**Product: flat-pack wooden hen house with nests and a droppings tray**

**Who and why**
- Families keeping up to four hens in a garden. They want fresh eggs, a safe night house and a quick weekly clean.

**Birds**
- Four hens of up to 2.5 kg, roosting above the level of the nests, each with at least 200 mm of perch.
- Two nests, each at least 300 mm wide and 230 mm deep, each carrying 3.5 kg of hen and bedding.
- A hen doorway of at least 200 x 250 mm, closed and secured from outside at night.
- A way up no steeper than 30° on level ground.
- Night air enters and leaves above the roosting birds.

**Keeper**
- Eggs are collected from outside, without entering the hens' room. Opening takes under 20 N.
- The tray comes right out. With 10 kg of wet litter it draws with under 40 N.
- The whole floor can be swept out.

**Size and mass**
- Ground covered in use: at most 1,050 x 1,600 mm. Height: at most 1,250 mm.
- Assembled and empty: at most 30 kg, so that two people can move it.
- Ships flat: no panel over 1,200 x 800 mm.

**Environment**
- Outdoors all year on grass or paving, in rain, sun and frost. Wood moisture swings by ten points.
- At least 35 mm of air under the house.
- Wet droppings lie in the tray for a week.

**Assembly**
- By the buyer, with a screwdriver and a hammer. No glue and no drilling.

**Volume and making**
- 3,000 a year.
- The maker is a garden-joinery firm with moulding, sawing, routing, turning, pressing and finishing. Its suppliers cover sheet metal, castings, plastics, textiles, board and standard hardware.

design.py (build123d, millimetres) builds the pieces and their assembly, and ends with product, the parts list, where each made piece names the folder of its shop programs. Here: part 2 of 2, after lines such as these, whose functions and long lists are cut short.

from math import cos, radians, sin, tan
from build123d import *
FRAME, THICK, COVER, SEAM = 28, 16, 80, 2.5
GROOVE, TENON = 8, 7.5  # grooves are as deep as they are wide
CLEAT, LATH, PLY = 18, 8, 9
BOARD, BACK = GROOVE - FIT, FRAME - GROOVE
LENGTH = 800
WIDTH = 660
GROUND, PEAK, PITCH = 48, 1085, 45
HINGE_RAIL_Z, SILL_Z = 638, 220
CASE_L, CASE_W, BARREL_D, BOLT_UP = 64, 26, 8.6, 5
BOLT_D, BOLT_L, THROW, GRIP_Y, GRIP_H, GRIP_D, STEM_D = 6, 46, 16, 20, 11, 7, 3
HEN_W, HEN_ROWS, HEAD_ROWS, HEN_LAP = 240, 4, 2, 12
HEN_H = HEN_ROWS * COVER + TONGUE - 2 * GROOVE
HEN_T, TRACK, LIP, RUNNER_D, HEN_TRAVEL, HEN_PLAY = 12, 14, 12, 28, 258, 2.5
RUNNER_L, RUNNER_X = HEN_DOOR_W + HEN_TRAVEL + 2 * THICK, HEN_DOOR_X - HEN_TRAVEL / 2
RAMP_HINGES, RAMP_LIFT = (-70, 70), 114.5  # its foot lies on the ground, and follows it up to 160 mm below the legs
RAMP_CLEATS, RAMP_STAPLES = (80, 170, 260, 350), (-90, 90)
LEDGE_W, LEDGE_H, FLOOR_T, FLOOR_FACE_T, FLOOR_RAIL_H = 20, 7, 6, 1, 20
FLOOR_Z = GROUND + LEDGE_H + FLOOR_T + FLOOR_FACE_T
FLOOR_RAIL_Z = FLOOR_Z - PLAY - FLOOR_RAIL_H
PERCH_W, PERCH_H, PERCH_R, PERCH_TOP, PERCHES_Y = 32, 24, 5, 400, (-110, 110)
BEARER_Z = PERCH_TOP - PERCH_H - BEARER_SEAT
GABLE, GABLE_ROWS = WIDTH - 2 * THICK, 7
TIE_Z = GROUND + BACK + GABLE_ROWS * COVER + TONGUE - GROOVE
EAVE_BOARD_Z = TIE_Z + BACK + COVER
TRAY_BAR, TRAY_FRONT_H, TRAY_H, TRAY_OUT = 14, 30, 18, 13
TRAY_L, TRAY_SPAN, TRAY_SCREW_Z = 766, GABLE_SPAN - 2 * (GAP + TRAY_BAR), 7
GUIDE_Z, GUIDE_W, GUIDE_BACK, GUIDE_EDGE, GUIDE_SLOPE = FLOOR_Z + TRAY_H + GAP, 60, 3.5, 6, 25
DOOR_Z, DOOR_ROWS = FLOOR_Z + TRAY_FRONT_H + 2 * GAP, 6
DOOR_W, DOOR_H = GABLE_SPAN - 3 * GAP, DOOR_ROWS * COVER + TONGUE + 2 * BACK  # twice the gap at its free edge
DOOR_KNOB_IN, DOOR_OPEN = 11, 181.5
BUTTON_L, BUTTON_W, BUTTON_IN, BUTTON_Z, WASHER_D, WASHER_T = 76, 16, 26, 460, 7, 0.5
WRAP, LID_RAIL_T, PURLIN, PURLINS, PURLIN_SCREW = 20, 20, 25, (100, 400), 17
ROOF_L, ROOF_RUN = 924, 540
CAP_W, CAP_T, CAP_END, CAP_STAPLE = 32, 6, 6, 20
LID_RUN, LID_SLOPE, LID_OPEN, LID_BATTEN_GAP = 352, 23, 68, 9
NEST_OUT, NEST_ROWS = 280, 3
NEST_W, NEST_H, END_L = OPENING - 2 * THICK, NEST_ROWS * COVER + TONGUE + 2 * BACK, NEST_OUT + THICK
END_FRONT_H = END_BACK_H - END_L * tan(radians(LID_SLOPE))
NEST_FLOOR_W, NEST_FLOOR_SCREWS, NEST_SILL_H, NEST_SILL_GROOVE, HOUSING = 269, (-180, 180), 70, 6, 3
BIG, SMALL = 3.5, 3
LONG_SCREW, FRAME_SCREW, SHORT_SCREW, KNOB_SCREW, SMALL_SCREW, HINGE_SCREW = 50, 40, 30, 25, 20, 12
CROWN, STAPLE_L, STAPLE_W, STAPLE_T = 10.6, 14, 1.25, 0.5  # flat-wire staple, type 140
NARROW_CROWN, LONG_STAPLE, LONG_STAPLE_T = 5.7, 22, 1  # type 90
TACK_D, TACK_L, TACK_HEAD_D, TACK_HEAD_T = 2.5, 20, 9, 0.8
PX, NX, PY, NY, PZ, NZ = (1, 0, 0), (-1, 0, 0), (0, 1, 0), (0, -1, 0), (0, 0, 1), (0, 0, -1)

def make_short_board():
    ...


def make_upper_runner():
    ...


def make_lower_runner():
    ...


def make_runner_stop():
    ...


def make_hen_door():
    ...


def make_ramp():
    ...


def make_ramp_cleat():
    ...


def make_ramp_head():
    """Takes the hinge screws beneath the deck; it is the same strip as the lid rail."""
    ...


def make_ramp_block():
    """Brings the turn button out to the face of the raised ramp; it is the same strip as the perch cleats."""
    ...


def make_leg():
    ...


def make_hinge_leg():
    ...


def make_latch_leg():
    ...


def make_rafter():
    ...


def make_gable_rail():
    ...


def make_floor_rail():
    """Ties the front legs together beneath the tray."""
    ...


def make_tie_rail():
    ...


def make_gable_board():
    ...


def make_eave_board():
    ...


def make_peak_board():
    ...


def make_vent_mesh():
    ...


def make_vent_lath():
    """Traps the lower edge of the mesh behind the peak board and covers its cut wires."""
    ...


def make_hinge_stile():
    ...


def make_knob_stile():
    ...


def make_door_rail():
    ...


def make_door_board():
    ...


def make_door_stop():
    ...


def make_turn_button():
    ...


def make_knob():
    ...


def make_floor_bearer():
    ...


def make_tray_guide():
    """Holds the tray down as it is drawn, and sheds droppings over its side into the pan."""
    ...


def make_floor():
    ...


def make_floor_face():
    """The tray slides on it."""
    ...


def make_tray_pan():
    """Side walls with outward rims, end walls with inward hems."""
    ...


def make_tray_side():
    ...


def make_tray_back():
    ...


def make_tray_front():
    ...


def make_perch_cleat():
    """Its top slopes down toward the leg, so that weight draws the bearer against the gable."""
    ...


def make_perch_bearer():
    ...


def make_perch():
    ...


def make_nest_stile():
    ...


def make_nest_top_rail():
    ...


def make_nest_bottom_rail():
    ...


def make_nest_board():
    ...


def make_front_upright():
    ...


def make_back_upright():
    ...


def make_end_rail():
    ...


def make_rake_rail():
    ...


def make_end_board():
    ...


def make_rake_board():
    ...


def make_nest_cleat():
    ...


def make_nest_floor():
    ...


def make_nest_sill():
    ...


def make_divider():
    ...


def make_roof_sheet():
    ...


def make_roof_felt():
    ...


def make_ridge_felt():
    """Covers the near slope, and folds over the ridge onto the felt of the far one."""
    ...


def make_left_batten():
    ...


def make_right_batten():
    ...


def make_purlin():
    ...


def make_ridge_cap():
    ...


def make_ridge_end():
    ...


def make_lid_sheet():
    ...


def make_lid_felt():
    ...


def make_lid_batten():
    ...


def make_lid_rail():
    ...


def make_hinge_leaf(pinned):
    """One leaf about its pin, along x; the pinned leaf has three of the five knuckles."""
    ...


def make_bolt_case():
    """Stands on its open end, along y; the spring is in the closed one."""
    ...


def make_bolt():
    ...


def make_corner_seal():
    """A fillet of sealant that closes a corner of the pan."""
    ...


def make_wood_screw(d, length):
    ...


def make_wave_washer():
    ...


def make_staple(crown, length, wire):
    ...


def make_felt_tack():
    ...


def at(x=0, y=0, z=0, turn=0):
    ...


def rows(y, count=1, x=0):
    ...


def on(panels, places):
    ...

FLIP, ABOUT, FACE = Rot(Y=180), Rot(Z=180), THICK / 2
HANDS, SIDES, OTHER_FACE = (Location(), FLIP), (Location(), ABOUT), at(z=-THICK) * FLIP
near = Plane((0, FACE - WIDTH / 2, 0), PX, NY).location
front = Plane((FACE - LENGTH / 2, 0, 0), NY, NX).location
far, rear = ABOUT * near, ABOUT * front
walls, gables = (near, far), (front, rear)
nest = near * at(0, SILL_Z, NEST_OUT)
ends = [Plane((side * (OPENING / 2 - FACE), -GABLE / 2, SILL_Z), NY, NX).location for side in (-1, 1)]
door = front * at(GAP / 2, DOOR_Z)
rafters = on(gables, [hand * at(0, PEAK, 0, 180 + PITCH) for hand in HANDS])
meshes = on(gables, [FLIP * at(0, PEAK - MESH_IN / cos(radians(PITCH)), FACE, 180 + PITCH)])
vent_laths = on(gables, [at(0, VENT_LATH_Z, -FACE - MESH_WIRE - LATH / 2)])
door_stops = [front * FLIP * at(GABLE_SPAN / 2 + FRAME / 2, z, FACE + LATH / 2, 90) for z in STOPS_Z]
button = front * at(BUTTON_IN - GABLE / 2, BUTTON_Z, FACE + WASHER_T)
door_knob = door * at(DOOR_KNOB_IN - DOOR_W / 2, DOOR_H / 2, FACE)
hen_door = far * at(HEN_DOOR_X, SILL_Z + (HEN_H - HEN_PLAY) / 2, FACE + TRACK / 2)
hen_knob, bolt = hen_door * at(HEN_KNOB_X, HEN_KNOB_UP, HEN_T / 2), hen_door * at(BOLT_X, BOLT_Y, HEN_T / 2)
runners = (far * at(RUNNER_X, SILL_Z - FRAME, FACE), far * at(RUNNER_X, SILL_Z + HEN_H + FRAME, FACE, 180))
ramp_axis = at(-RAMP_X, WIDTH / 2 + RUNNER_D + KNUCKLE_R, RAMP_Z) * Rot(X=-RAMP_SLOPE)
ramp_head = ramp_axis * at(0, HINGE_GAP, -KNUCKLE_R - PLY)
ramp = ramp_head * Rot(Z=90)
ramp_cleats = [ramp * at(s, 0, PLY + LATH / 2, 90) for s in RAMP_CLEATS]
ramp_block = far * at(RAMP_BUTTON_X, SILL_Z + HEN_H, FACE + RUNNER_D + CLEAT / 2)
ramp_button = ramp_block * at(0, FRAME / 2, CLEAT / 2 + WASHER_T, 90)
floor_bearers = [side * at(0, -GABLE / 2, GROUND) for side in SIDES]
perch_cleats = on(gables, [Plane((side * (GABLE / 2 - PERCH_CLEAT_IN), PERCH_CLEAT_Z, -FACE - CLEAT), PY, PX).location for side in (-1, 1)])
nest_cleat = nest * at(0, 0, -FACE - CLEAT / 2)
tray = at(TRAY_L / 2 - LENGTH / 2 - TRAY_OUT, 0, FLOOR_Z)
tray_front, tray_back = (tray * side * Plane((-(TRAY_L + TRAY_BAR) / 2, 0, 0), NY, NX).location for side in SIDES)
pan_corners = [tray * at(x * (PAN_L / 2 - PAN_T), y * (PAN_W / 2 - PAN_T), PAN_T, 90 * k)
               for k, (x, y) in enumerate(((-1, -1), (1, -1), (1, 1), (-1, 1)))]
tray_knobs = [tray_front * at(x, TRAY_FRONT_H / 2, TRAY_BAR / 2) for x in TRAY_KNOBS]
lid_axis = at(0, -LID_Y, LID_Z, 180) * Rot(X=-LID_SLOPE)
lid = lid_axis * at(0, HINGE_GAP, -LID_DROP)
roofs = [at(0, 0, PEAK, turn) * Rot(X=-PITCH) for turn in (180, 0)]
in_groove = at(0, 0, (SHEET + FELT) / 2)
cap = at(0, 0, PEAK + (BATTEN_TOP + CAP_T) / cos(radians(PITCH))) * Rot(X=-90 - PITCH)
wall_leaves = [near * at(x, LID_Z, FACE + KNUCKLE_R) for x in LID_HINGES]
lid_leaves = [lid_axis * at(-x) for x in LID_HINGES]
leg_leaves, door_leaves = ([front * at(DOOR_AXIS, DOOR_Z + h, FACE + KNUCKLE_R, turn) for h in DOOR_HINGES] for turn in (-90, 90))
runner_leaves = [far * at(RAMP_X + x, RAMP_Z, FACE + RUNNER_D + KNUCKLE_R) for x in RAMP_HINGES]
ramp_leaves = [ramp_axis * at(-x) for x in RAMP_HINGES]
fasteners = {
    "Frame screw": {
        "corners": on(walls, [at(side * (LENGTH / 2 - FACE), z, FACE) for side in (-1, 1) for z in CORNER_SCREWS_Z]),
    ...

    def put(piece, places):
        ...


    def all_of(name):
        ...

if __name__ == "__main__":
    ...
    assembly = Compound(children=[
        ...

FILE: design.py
        *put(make_short_board(), on([far], rows(SILL_Z - GROOVE, HEN_ROWS, -(HEN_W + FRAME) / 2))),  # Short board
        runners[0] * make_lower_runner(),  # Lower runner-1
        runners[1] * make_upper_runner(),  # Upper runner-1
        *put(make_runner_stop(), [runners[0] * at(x, FRAME + HEN_H / 2, TRACK / 2, 90) for x in (RUNNER_L / 2, THICK - RUNNER_L / 2)]),  # Runner stop
        hen_door * make_hen_door(),  # Hen door-1
        ramp * make_ramp(),  # Ramp-1
        ramp_head * make_ramp_head(),  # Ramp head-1
        *put(make_ramp_cleat(), ramp_cleats),  # Ramp cleat
        ramp_block * make_ramp_block(),  # Ramp block-1
        *put(make_leg(), [rear * hand * at(GABLE / 2, 0, 0, 90) for hand in HANDS]),  # Leg
        front * at(GABLE / 2, 0, 0, 90) * make_hinge_leg(),  # Hinge leg-1
        front * FLIP * at(GABLE / 2, 0, 0, 90) * make_latch_leg(),  # Latch leg-1
        *put(make_rafter(), rafters),  # Rafter
        rear * at(0, GROUND) * make_gable_rail(),  # Gable rail-1
        front * at(0, FLOOR_RAIL_Z) * make_floor_rail(),  # Floor rail-1
        *put(make_tie_rail(), on(gables, [at(0, TIE_Z)])),  # Tie rail
        *put(make_gable_board(), on(gables, rows(TIE_Z + BACK)) + on([rear], rows(GROUND + BACK, GABLE_ROWS))),  # Gable board
        *put(make_eave_board(), on(gables, rows(EAVE_BOARD_Z))),  # Eave board
        *put(make_peak_board(), on(gables, rows(EAVE_BOARD_Z + COVER))),  # Peak board
        *put(make_vent_mesh(), meshes),  # Vent mesh
        *put(make_vent_lath(), vent_laths),  # Vent lath
        door * at(DOOR_W / 2, 0, 0, 90) * make_hinge_stile(),  # Hinge stile-1
        door * FLIP * at(DOOR_W / 2, 0, 0, 90) * make_knob_stile(),  # Knob stile-1
        *put(make_door_rail(), [door, door * at(0, DOOR_H, 0, 180)]),  # Door rail
        *put(make_door_board(), on([door], rows(BACK, DOOR_ROWS))),  # Door board
        *put(make_door_stop(), door_stops),  # Door stop
        *put(make_turn_button(), [button, ramp_button]),  # Turn button
        *put(make_knob(), [*tray_knobs, door_knob, hen_knob]),  # Knob
        *put(make_floor_bearer(), floor_bearers),  # Floor bearer
        *put(make_tray_guide(), on(floor_bearers, [at(z=GUIDE_Z - GROUND)])),  # Tray guide
        at(z=FLOOR_Z - FLOOR_FACE_T - FLOOR_T / 2) * make_floor(),  # Floor-1
        at(z=FLOOR_Z - FLOOR_FACE_T / 2) * make_floor_face(),  # Floor face-1
        tray * make_tray_pan(),  # Tray pan-1
        *put(make_tray_side(), [tray * side * at(0, (TRAY_SPAN + TRAY_BAR) / 2) * Rot(X=90) for side in SIDES]),  # Tray side
        tray_front * make_tray_front(),  # Tray front-1
        tray_back * make_tray_back(),  # Tray back-1
        *put(make_perch_cleat(), perch_cleats),  # Perch cleat
        *put(make_perch_bearer(), on(gables, [at(0, BEARER_Z, -FACE - CLEAT / 2)])),  # Perch bearer
        *put(make_perch(), [at(0, y, PERCH_TOP - PERCH_H / 2) for y in PERCHES_Y]),  # Perch
        *put(make_nest_stile(), [nest * hand * at(NEST_W / 2, 0, 0, 90) for hand in HANDS]),  # Nest stile
        nest * make_nest_bottom_rail(),  # Nest bottom rail-1
        nest * at(0, NEST_H, 0, 180) * make_nest_top_rail(),  # Nest top rail-1
        *put(make_nest_board(), on([nest], rows(BACK, NEST_ROWS))),  # Nest board
        *put(make_front_upright(), on(ends, [at(END_L, 0, 0, 90)])),  # Front upright
        *put(make_back_upright(), on(ends, [FLIP * at(turn=90)])),  # Back upright
        *put(make_end_rail(), on(ends, [at(END_L / 2)])),  # End rail
        *put(make_rake_rail(), on(ends, [at(END_L, END_FRONT_H, 0, 180 - LID_SLOPE)])),  # Rake rail
        *put(make_end_board(), on(ends, rows(BACK, NEST_ROWS, END_L / 2))),  # End board
        *put(make_rake_board(), on(ends, rows(BACK + NEST_ROWS * COVER, 1, END_L / 2))),  # Rake board
        nest_cleat * make_nest_cleat(),  # Nest cleat-1
        at(0, NEST_SILL_GROOVE - WIDTH / 2, SILL_Z + CLEAT) * make_nest_floor(),  # Nest floor-1
        near * at(0, SILL_Z) * make_nest_sill(),  # Nest sill-1
        Plane((0, -WIDTH / 2, SILL_Z + CLEAT + PLY - HOUSING), NY, NX).location * make_divider(),  # Divider-1
        lid * make_lid_sheet(),  # Lid sheet-1
        lid * make_lid_felt(),  # Lid felt-1
        *put(make_lid_batten(), [lid * in_groove * hand * at(LENGTH / 2, 0, 0, 90) for hand in HANDS]),  # Lid batten
        lid * make_lid_rail(),  # Lid rail-1
        *put(make_roof_sheet(), roofs),  # Roof sheet

        roofs[0] * make_ridge_felt(),  # Ridge felt-1
        roofs[1] * make_roof_felt(),  # Roof felt-1
        *put(make_left_batten(), on(roofs, [in_groove * at(ROOF_L / 2, 0, 0, 90)])),  # Left batten
        *put(make_right_batten(), on(roofs, [in_groove * FLIP * at(ROOF_L / 2, 0, 0, 90)])),  # Right batten
        *put(make_purlin(), on(roofs, [at(0, s) for s in PURLINS])),  # Purlin
        cap * make_ridge_cap(),  # Ridge cap-1
        *put(make_ridge_end(), [cap * at(side * (ROOF_L + CAP_END) / 2, (CAP_W + CAP_T) / 2, (CAP_W + CAP_T) / 2) * Rot(Y=90) for side in (-1, 1)]),  # Ridge end
        *put(make_hinge_leaf(True), wall_leaves + leg_leaves + runner_leaves),  # Fixed leaf
        *put(make_hinge_leaf(False), lid_leaves + door_leaves + ramp_leaves),  # Moving leaf
        bolt * make_bolt_case(),  # Bolt case-1
        bolt * make_bolt(),  # Bolt-1
        *put(make_corner_seal(), pan_corners),  # Corner seal
        *put(make_wood_screw(BIG, FRAME_SCREW), all_of("Frame screw")),  # Frame screw

        *put(make_wood_screw(BIG, LONG_SCREW), all_of("Long screw")),  # Long screw
        *put(make_wood_screw(BIG, SHORT_SCREW), all_of("Short screw")),  # Short screw
        *put(make_wood_screw(SMALL, KNOB_SCREW), all_of("Knob screw")),  # Knob screw
        *put(make_wood_screw(SMALL, SMALL_SCREW), all_of("Small screw")),  # Small screw
        *put(make_wood_screw(SMALL, HINGE_SCREW), all_of("Hinge screw")),  # Hinge screw
        *put(make_wave_washer(), on([button, ramp_button], [at(z=-WASHER_T)])),  # Wave washer
        *put(make_staple(CROWN, STAPLE_L, STAPLE_T), all_of("Staple")),  # Staple
        *put(make_staple(NARROW_CROWN, LONG_STAPLE, LONG_STAPLE_T), all_of("Long staple")),  # Long staple
        *put(make_felt_tack(), all_of("Felt tack")),  # Felt tack
    ])

    DRIVE, AWAY = 60, 1000  # travel of a fastener and of a piece on its way in

    def copies(name, *numbers):
        return [f"{name}-{k}" for k in numbers or [1]]

    def first(name, count):
        return copies(name, *range(1, count + 1))

    def fastened(*jobs):
        """The fasteners of these jobs, each with its place."""
        return {f"{name}-{k}": place for name in fasteners
                for k, (job, place) in enumerate(((j, p) for j, places in fasteners[name].items() for p in places), 1) if job in jobs}

    def drive(*jobs):
        ways = {}
        for name, place in fastened(*jobs).items():
            ways.setdefault(tuple(round(c, 6) + 0 for c in place.z_axis.direction), []).append(name)
        return [{"put": names, "from": way, "travel": DRIVE} for way, names in ways.items()]

    def bring(way, *names):
        return [{"put": [name], "from": way, "travel": AWAY} for name in names]

    def group(name, base, *steps):
        return {"group": name, "steps": [{"put": [base]}] + [step for some in steps for step in some]}

    def glued(these, those):
        return [[a, b, "glue"] for a in these for b in those]

    # Framed panels: the way that they are filled from, the first and last frame member, the members between, the filling
    frames = {
        "near wall": (NX, copies("Wall stile", 1, 2), ["Bottom rail-1", "Sill rail-1", "Hinge rail-1", "Top rail-1"],
                      ["Wall board-1", "Sill board-1", "Top board-1"]),
        "far wall": (PX, copies("Wall stile", 3, 4), ["Bottom rail-2", *first("Doorway rail", 2), "Top rail-2"],
                     copies("Wall board", 2, 3, 4) + ["Sill board-2", "Threshold-1", "Door post-1"] + first("Short board", HEN_ROWS)),
        "front gable": (PY, ["Hinge leg-1", "Latch leg-1"], ["Floor rail-1", "Tie rail-1"], ["Gable board-1", "Eave board-1", "Peak board-1"]),
        "rear gable": (NY, first("Leg", 2), ["Gable rail-1", "Tie rail-2"],
                       first("Gable board", GABLE_ROWS + 2)[1:] + ["Eave board-2", "Peak board-2"]),
        "door": (PY, ["Hinge stile-1", "Knob stile-1"], first("Door rail", 2), first("Door board", DOOR_ROWS)),
        "nest wall": (NX, first("Nest stile", 2), ["Nest bottom rail-1", "Nest top rail-1"], first("Nest board", NEST_ROWS)),
        "left end": (PZ, ["End rail-1", "Rake rail-1"], ["Front upright-1", "Back upright-1"], copies("End board", 1, 2, 3) + ["Rake board-1"]),
        "right end": (PZ, ["End rail-2", "Rake rail-2"], ["Front upright-2", "Back upright-2"], copies("End board", 4, 5, 6) + ["Rake board-2"])}

    def panel(name, *more, top=()):
        way, stiles, rails, boards = frames[name]
        return group(name, stiles[0], bring(way, *rails, *boards, stiles[1]), bring(PZ, *top), drive(name), *more)

    def roofing(name, place, sheet, felt, battens, rails, *more):
        x, z = place.x_axis.direction, place.z_axis.direction
        return group(name, sheet, bring(-z, *rails), drive(f"{name} rails"), bring(x, felt, battens[0]), bring(-x, battens[1]),
                     drive(f"{name} battens"), *more)

    def hinges(way, *numbers):
        return [{"put": [f"Fixed leaf-{k}", f"Moving leaf-{k}"], "from": way, "travel": DRIVE} for k in numbers]

    def made(material, finish, names):
        return {name: {"folder": name.lower().replace(" ", "_"), "material": material, "finish": finish} for name in names.split(", ")}

    # The stain is orange-brown and water-based, and the panels are dipped in it after gluing
    STAIN, GREEN, ZINC, YELLOW_ZINC = "cherry", "#bfe6d3 felt", "zinc steel", "brass"
    lid_up, ramp_up, felts = lid.z_axis.direction, ramp.z_axis.direction, ("Ridge felt-1", "Roof felt-1")
    product = {
        "name": "Hen house with nest box",
        "yearly": 3000,
        "pieces": {
            **made("spruce", STAIN, "Wall stile, Bottom rail, Top rail, Hinge rail, Sill rail, Doorway rail, Threshold, Door post, Wall board, "
                   "Sill board, Top board, Short board, Lower runner, Upper runner, Runner stop, Ramp head, Ramp cleat, Ramp block, Leg, Hinge leg, "
                   "Latch leg, Rafter, Gable rail, Tie rail, Gable board, Eave board, Peak board, Hinge stile, Knob stile, Door rail, "
                   "Door board, Door stop, Floor bearer, Tray side, Tray front, Perch bearer, Perch, Nest stile, Nest bottom rail, "
                   "Nest top rail, Nest board, Front upright, Back upright, End rail, Rake rail, End board, Rake board, Nest cleat, "
                   "Nest sill, Tray back, Lid batten, Lid rail, Left batten, Right batten, Purlin, Ridge cap, Floor rail, Vent lath, "
                   "Tray guide, Perch cleat"),
            **made("plywood", STAIN, "Hen door, Ramp, Floor, Nest floor, Divider, Ridge end, Lid sheet, Roof sheet"),  # exterior grade
            **made("felt", GREEN, "Lid felt, Roof felt, Ridge felt"),  # coated, waterproof roofing felt
            **made("acacia", STAIN, "Knob, Turn button"),
            **made("galvanised steel DX51D", ZINC, "Tray pan"),
            **made("polyethylene HDPE", "white plastic", "Floor face"),  # self-adhesive sheet
            **{name: {"bought": "butt hinge 44 x 30, zinc plated", "material": "steel DC01", "finish": ZINC} for name in ("Fixed leaf", "Moving leaf")},
            **{name: {"bought": f"spring bolt {CASE_L} x {CASE_W}, throw {THROW}, 5 N, zinc plated", "material": "steel DC01", "finish": ZINC}
               for name in ("Bolt case", "Bolt")},  # its spring holds it in a notch of the lower runner, with the door shut or open
            "Corner seal": {"bought": "polyurethane gutter sealant", "material": "rubber", "finish": "grey rubber"},
            "Vent mesh": {"bought": "galvanised welded wire mesh 12.7 x 0.9", "material": "galvanised steel DX51D", "finish": ZINC},
            **{name: {"bought": f"galvanised {kind}", "material": "mild steel S235", "finish": ZINC} for name, kind in (
                ("Staple", f"staple type 140, {CROWN} x {STAPLE_L}"), ("Long staple", f"staple type 90, {NARROW_CROWN} x {LONG_STAPLE}"),
                ("Felt tack", f"clout nail {TACK_D} x {TACK_L}"))},
            "Wave washer": {"bought": "DIN137 M3", "finish": ZINC},
            # case-hardened steel with yellow zinc plating
            **{name: {"bought": f"WOOD {d}x{length}", "material": "bolt steel 23MnB4", "finish": YELLOW_ZINC} for name, d, length in (
                ("Frame screw", BIG, FRAME_SCREW), ("Long screw", BIG, LONG_SCREW), ("Short screw", BIG, SHORT_SCREW),
                ("Knob screw", SMALL, KNOB_SCREW), ("Small screw", SMALL, SMALL_SCREW), ("Hinge screw", SMALL, HINGE_SCREW))}},
        "bodies": {
            "house": [],
            "lid": ["Lid sheet-1", "Lid felt-1", "Lid rail-1", *first("Lid batten", 2), *first("Moving leaf", 2), *fastened("lid leaves", "lid battens")],
            "tray": ["Tray pan-1", "Tray front-1", "Tray back-1", *first("Tray side", 2), *first("Knob", 2), *first("Corner seal", 4),
                     *fastened("tray front", "tray back", "tray knobs")],
            "door": [*sum(frames["door"][1:], []), "Knob-3", *copies("Moving leaf", 3, 4), *fastened("door", "door knob", "door leaves")],
            "button": ["Turn button-1"],
            "ramp button": ["Turn button-2"],
            "hen door": ["Hen door-1", "Knob-4", "Bolt case-1", *fastened("hen knob", "bolt case")],
            "bolt": ["Bolt-1"],
            "ramp": ["Ramp-1", "Ramp head-1", *first("Ramp cleat", len(RAMP_CLEATS)), *copies("Moving leaf", 5, 6),
                     *fastened("ramp cleats", "ramp leaves")]},
        "joins": [
            *[join for _, stiles, rails, _ in frames.values() for join in glued(stiles, rails)],
            # a board has only a dab of glue at the middle of each end and swells freely from there; a rake board has it at its lower edge
            *[join for name in ("near wall", "door", "nest wall") for join in glued(frames[name][1], frames[name][3])],
            *[join for name in ("left end", "right end") for join in glued(frames[name][2], frames[name][3])],
            *[join for name in ("front gable", "rear gable") for join in glued(frames[name][1], frames[name][3][:-1])],
            *glued(copies("Wall stile", 3, 4), copies("Wall board", 2, 3, 4) + ["Sill board-2"]),
            *glued(["Wall stile-4", "Door post-1"], first("Short board", HEN_ROWS)),
            *glued(copies("Rafter", 1, 2), ["Peak board-1"]), *glued(copies("Rafter", 3, 4), ["Peak board-2"]),
            *glued(["Rafter-1"], ["Rafter-2", "Latch leg-1"]), *glued(["Rafter-2"], ["Hinge leg-1"]),
            *glued(["Rafter-3"], ["Rafter-4", "Leg-2"]), *glued(["Rafter-4"], ["Leg-1"]),
            *glued(["Door post-1"], first("Doorway rail", 2)), *glued(["Threshold-1"], ["Doorway rail-1"]),
            *glued(first("Runner stop", 2), ["Lower runner-1", "Upper runner-1"]),
            *glued(first("Door stop", 2), ["Latch leg-1"]),
            *glued(["Upper runner-1"], ["Ramp block-1"]),
            *glued(["Ramp-1"], ["Ramp head-1", *first("Ramp cleat", len(RAMP_CLEATS))]),
            *[join for k in (1, 2) for join in glued([f"Floor bearer-{k}"], ["Floor-1", f"Tray guide-{k}"])],
            *glued(["Floor-1"], ["Floor face-1"]),
            *glued(["Tray pan-1"], first("Corner seal", 4)),
            *glued(["Nest floor-1"], ["Nest sill-1", "Divider-1"]),
            *glued(["Lid sheet-1"], ["Lid felt-1", "Lid rail-1", *first("Lid batten", 2)]),
            *[join for k in (1, 2) for join in glued(
                [f"Roof sheet-{k}"], [felts[k - 1], f"Left batten-{k}", f"Right batten-{k}", *copies("Purlin", 2 * k - 1, 2 * k)])],
            *glued(["Ridge cap-1"], first("Ridge end", 2)),
            *[[f"Perch bearer-{k}", cleat, "rests"] for k in (1, 2) for cleat in copies("Perch cleat", 2 * k - 1, 2 * k)],
            *[[perch, bearer, "rests"] for perch in first("Perch", 2) for bearer in first("Perch bearer", 2)]],
        "joints": [
            {"name": "lid", "type": "hinge", "on": "house", "moves": "lid", "at": lid_axis.position, "axis": NX, "range": [0, LID_OPEN],
             "holds_by": "hand"},
            {"name": "tray", "type": "slide", "on": "house", "moves": "tray", "at": tray.position, "axis": NX,
             "range": [-TRAY_OUT, TRAY_L + TRAY_BAR - TRAY_OUT], "comes_out": True},
            {"name": "button", "type": "hinge", "on": "house", "moves": "button", "at": button.position, "axis": NX,
             "holds_by": ["Wave washer-1", "Turn button-1"]},
            {"name": "door", "type": "hinge", "on": "house", "moves": "door", "at": leg_leaves[0].position, "axis": PZ,
             "range": [0, DOOR_OPEN], "after": {"button": 90}, "holds_by": "hand"},
            {"name": "hen door", "type": "slide", "on": "house", "moves": "hen door", "at": hen_door.position, "axis": PX,
             "range": [0, HEN_TRAVEL], "after": {"bolt": THROW}},
            {"name": "bolt", "type": "slide", "on": "hen door", "moves": "bolt", "at": (bolt * at(z=BOLT_UP)).position, "axis": PZ,
             "range": [0, THROW]},
            {"name": "ramp", "type": "hinge", "on": "house", "moves": "ramp", "at": ramp_axis.position, "axis": PX,
             "range": [0, RAMP_LIFT], "holds_by": "hand"},
            {"name": "ramp button", "type": "hinge", "on": "house", "moves": "ramp button", "at": ramp_button.position, "axis": PY,
             "holds_by": ["Wave washer-2", "Turn button-2"]}],
        "stops": [
            {"joint": "lid", "at": 0, "between": ["Lid sheet-1", "Rake rail-1"]},
            {"joint": "lid", "at": LID_OPEN, "between": ["Lid batten-1", "Ridge felt-1"]},
            {"joint": "tray", "at": -TRAY_OUT, "between": ["Tray front-1", "Hinge leg-1"]},
            {"joint": "door", "at": 0, "between": ["Knob stile-1", "Door stop-1"]},
            {"joint": "door", "at": DOOR_OPEN, "between": ["Door board-5", "Lid batten-1"]},
            {"joint": "hen door", "at": 0, "between": ["Hen door-1", "Runner stop-1"]},
            {"joint": "hen door", "at": HEN_TRAVEL, "between": ["Hen door-1", "Runner stop-2"]},
            *[{"joint": "bolt", "at": end, "between": ["Bolt-1", "Bolt case-1"]} for end in (0, THROW)],
            {"joint": "ramp", "at": RAMP_LIFT, "between": ["Ramp cleat-4", "Upper runner-1"]}],
        "order": [
            panel("near wall"),
            group("hen door", "Hen door-1", bring(PY, "Knob-4"), drive("hen knob"),
                  [{"put": ["Bolt case-1", "Bolt-1"], "from": PY, "travel": DRIVE}], drive("bolt case")),
            group("runners", "Lower runner-1", bring(PZ, *first("Runner stop", 2), "@hen door", "Upper runner-1")),
            panel("far wall", bring(PY, "@runners"), drive("runners"), bring(PY, "Ramp block-1", "Wave washer-2", "Turn button-2"),
                  drive("ramp button")),
            panel("door", bring(NX, "Knob-3"), drive("door knob")),
            panel("front gable", bring(PX, "Vent mesh-1", "Vent lath-1", *first("Door stop", 2), *first("Perch cleat", 2)),
                  drive("front mesh", "front lath", "door stops", "front cleats"), bring(NX, "@door"),
                  hinges(NX, 3, 4), drive("leg leaves", "door leaves"), bring(NX, "Wave washer-1", "Turn button-1"), drive("button"),
                  top=copies("Rafter", 1, 2)),
            panel("rear gable", bring(NX, "Vent mesh-2", "Vent lath-2", *copies("Perch cleat", 3, 4)),
                  drive("rear mesh", "rear lath", "rear cleats"), top=copies("Rafter", 3, 4)),
            panel("nest wall", bring(PY, "Nest cleat-1"), drive("nest cleat")),
            panel("left end"),
            panel("right end"),
            group("nest floor", "Nest floor-1", bring(PY, "Nest sill-1"), bring(PZ, "Divider-1")),
            group("floor", "Floor bearer-1", bring(PZ, "Floor-1", "Floor face-1"), bring(NZ, "Floor bearer-2"), bring(PZ, *first("Tray guide", 2)),
                  drive("guides")),
            group("tray", "Tray front-1", bring(NX, *first("Knob", 2)), drive("tray knobs"), bring(PX, *first("Tray side", 2)), drive("tray front"),
                  bring(PX, "Tray pan-1", "Tray back-1"), drive("tray back"), [{"put": first("Corner seal", 4), "in_place": "poured"}]),
            group("ramp", "Ramp-1", bring(ramp_up, *first("Ramp cleat", len(RAMP_CLEATS))), bring(-ramp_up, "Ramp head-1"),
                  drive("ramp cleats"), hinges(ramp_up, 5, 6), drive("ramp leaves")),
            roofing("lid", lid, "Lid sheet-1", "Lid felt-1", first("Lid batten", 2), ["Lid rail-1"], hinges(lid_up, 1, 2), drive("lid leaves")),
            *[roofing(f"roof {k}", roof, f"Roof sheet-{k}", felts[k - 1], [f"Left batten-{k}", f"Right batten-{k}"],
                      copies("Purlin", 2 * k - 1, 2 * k)) for k, roof in enumerate(roofs, 1)],
            group("cap", "Ridge cap-1", bring(NZ, *first("Ridge end", 2)), drive("ridge ends")),
            {"put": ["@rear gable"]}, *bring(NX, "@floor", "@front gable"), *bring(NY, "@near wall"), *bring(PY, "@far wall"),
            *drive("corners", "floor"),
            *bring(NY, "@left end", "@right end"),
            *[{"put": step["put"], "path": [Vector(step["from"]) * DRIVE, [0, DRIVE, 0], [0, 0, AWAY]]} for step in drive("nest box")],
            *bring(NY, "@nest wall"), *drive("nest ends"),
            {"put": ["@nest floor"], "path": [[0, END_L + FRAME, 0], [0, 0, AWAY]]}, *drive("nest floor"),
            *[{"put": [name], "path": [[0, 0, FRAME], [x, 0, 0], [0, 0, AWAY]]} for name, x in zip(first("Perch bearer", 2), (DRIVE, -DRIVE))],
            *[{"put": [name], "path": [[0, 0, FRAME], [0, y, 0], [0, 0, AWAY]]} for name, y in zip(first("Perch", 2), (-2 * DRIVE, 2 * DRIVE))],
            *bring(NX, "@tray"),
            *bring(lid_up, "@lid"), *drive("wall leaves"),
            *bring(PY, "@ramp"), *drive("runner leaves"),
            *bring(PZ, "@roof 2", "@roof 1"), *drive("roof", "ridge lap"), *bring(PZ, "@cap"), *drive("cap")],
        "show": [
            {"move": {"lid": 60, "button": 90, "bolt": THROW}, "seconds": 1.2},
            {"move": {"door": 100, "hen door": HEN_TRAVEL}, "seconds": 1.2},
            {"move": {"tray": 450, "bolt": 0}, "seconds": 1},
            {"move": {"tray": 0, "bolt": THROW}, "seconds": 1},
            {"move": {"door": 0, "hen door": 0}, "seconds": 1},
            {"move": {"lid": 0, "button": 0, "bolt": 0}, "seconds": 1}],
        "carries": [{"on": ["Nest floor-1"], "newtons": 80}, {"on": first("Perch", 2), "newtons": 120}, {"on": ["Ramp-1"], "newtons": 40},
                    {"on": ["Tray pan-1"], "newtons": 120}],
        "spec": {"size": [ROOF_L + 2 * CAP_END, None, round(cap.position.Z)]}}
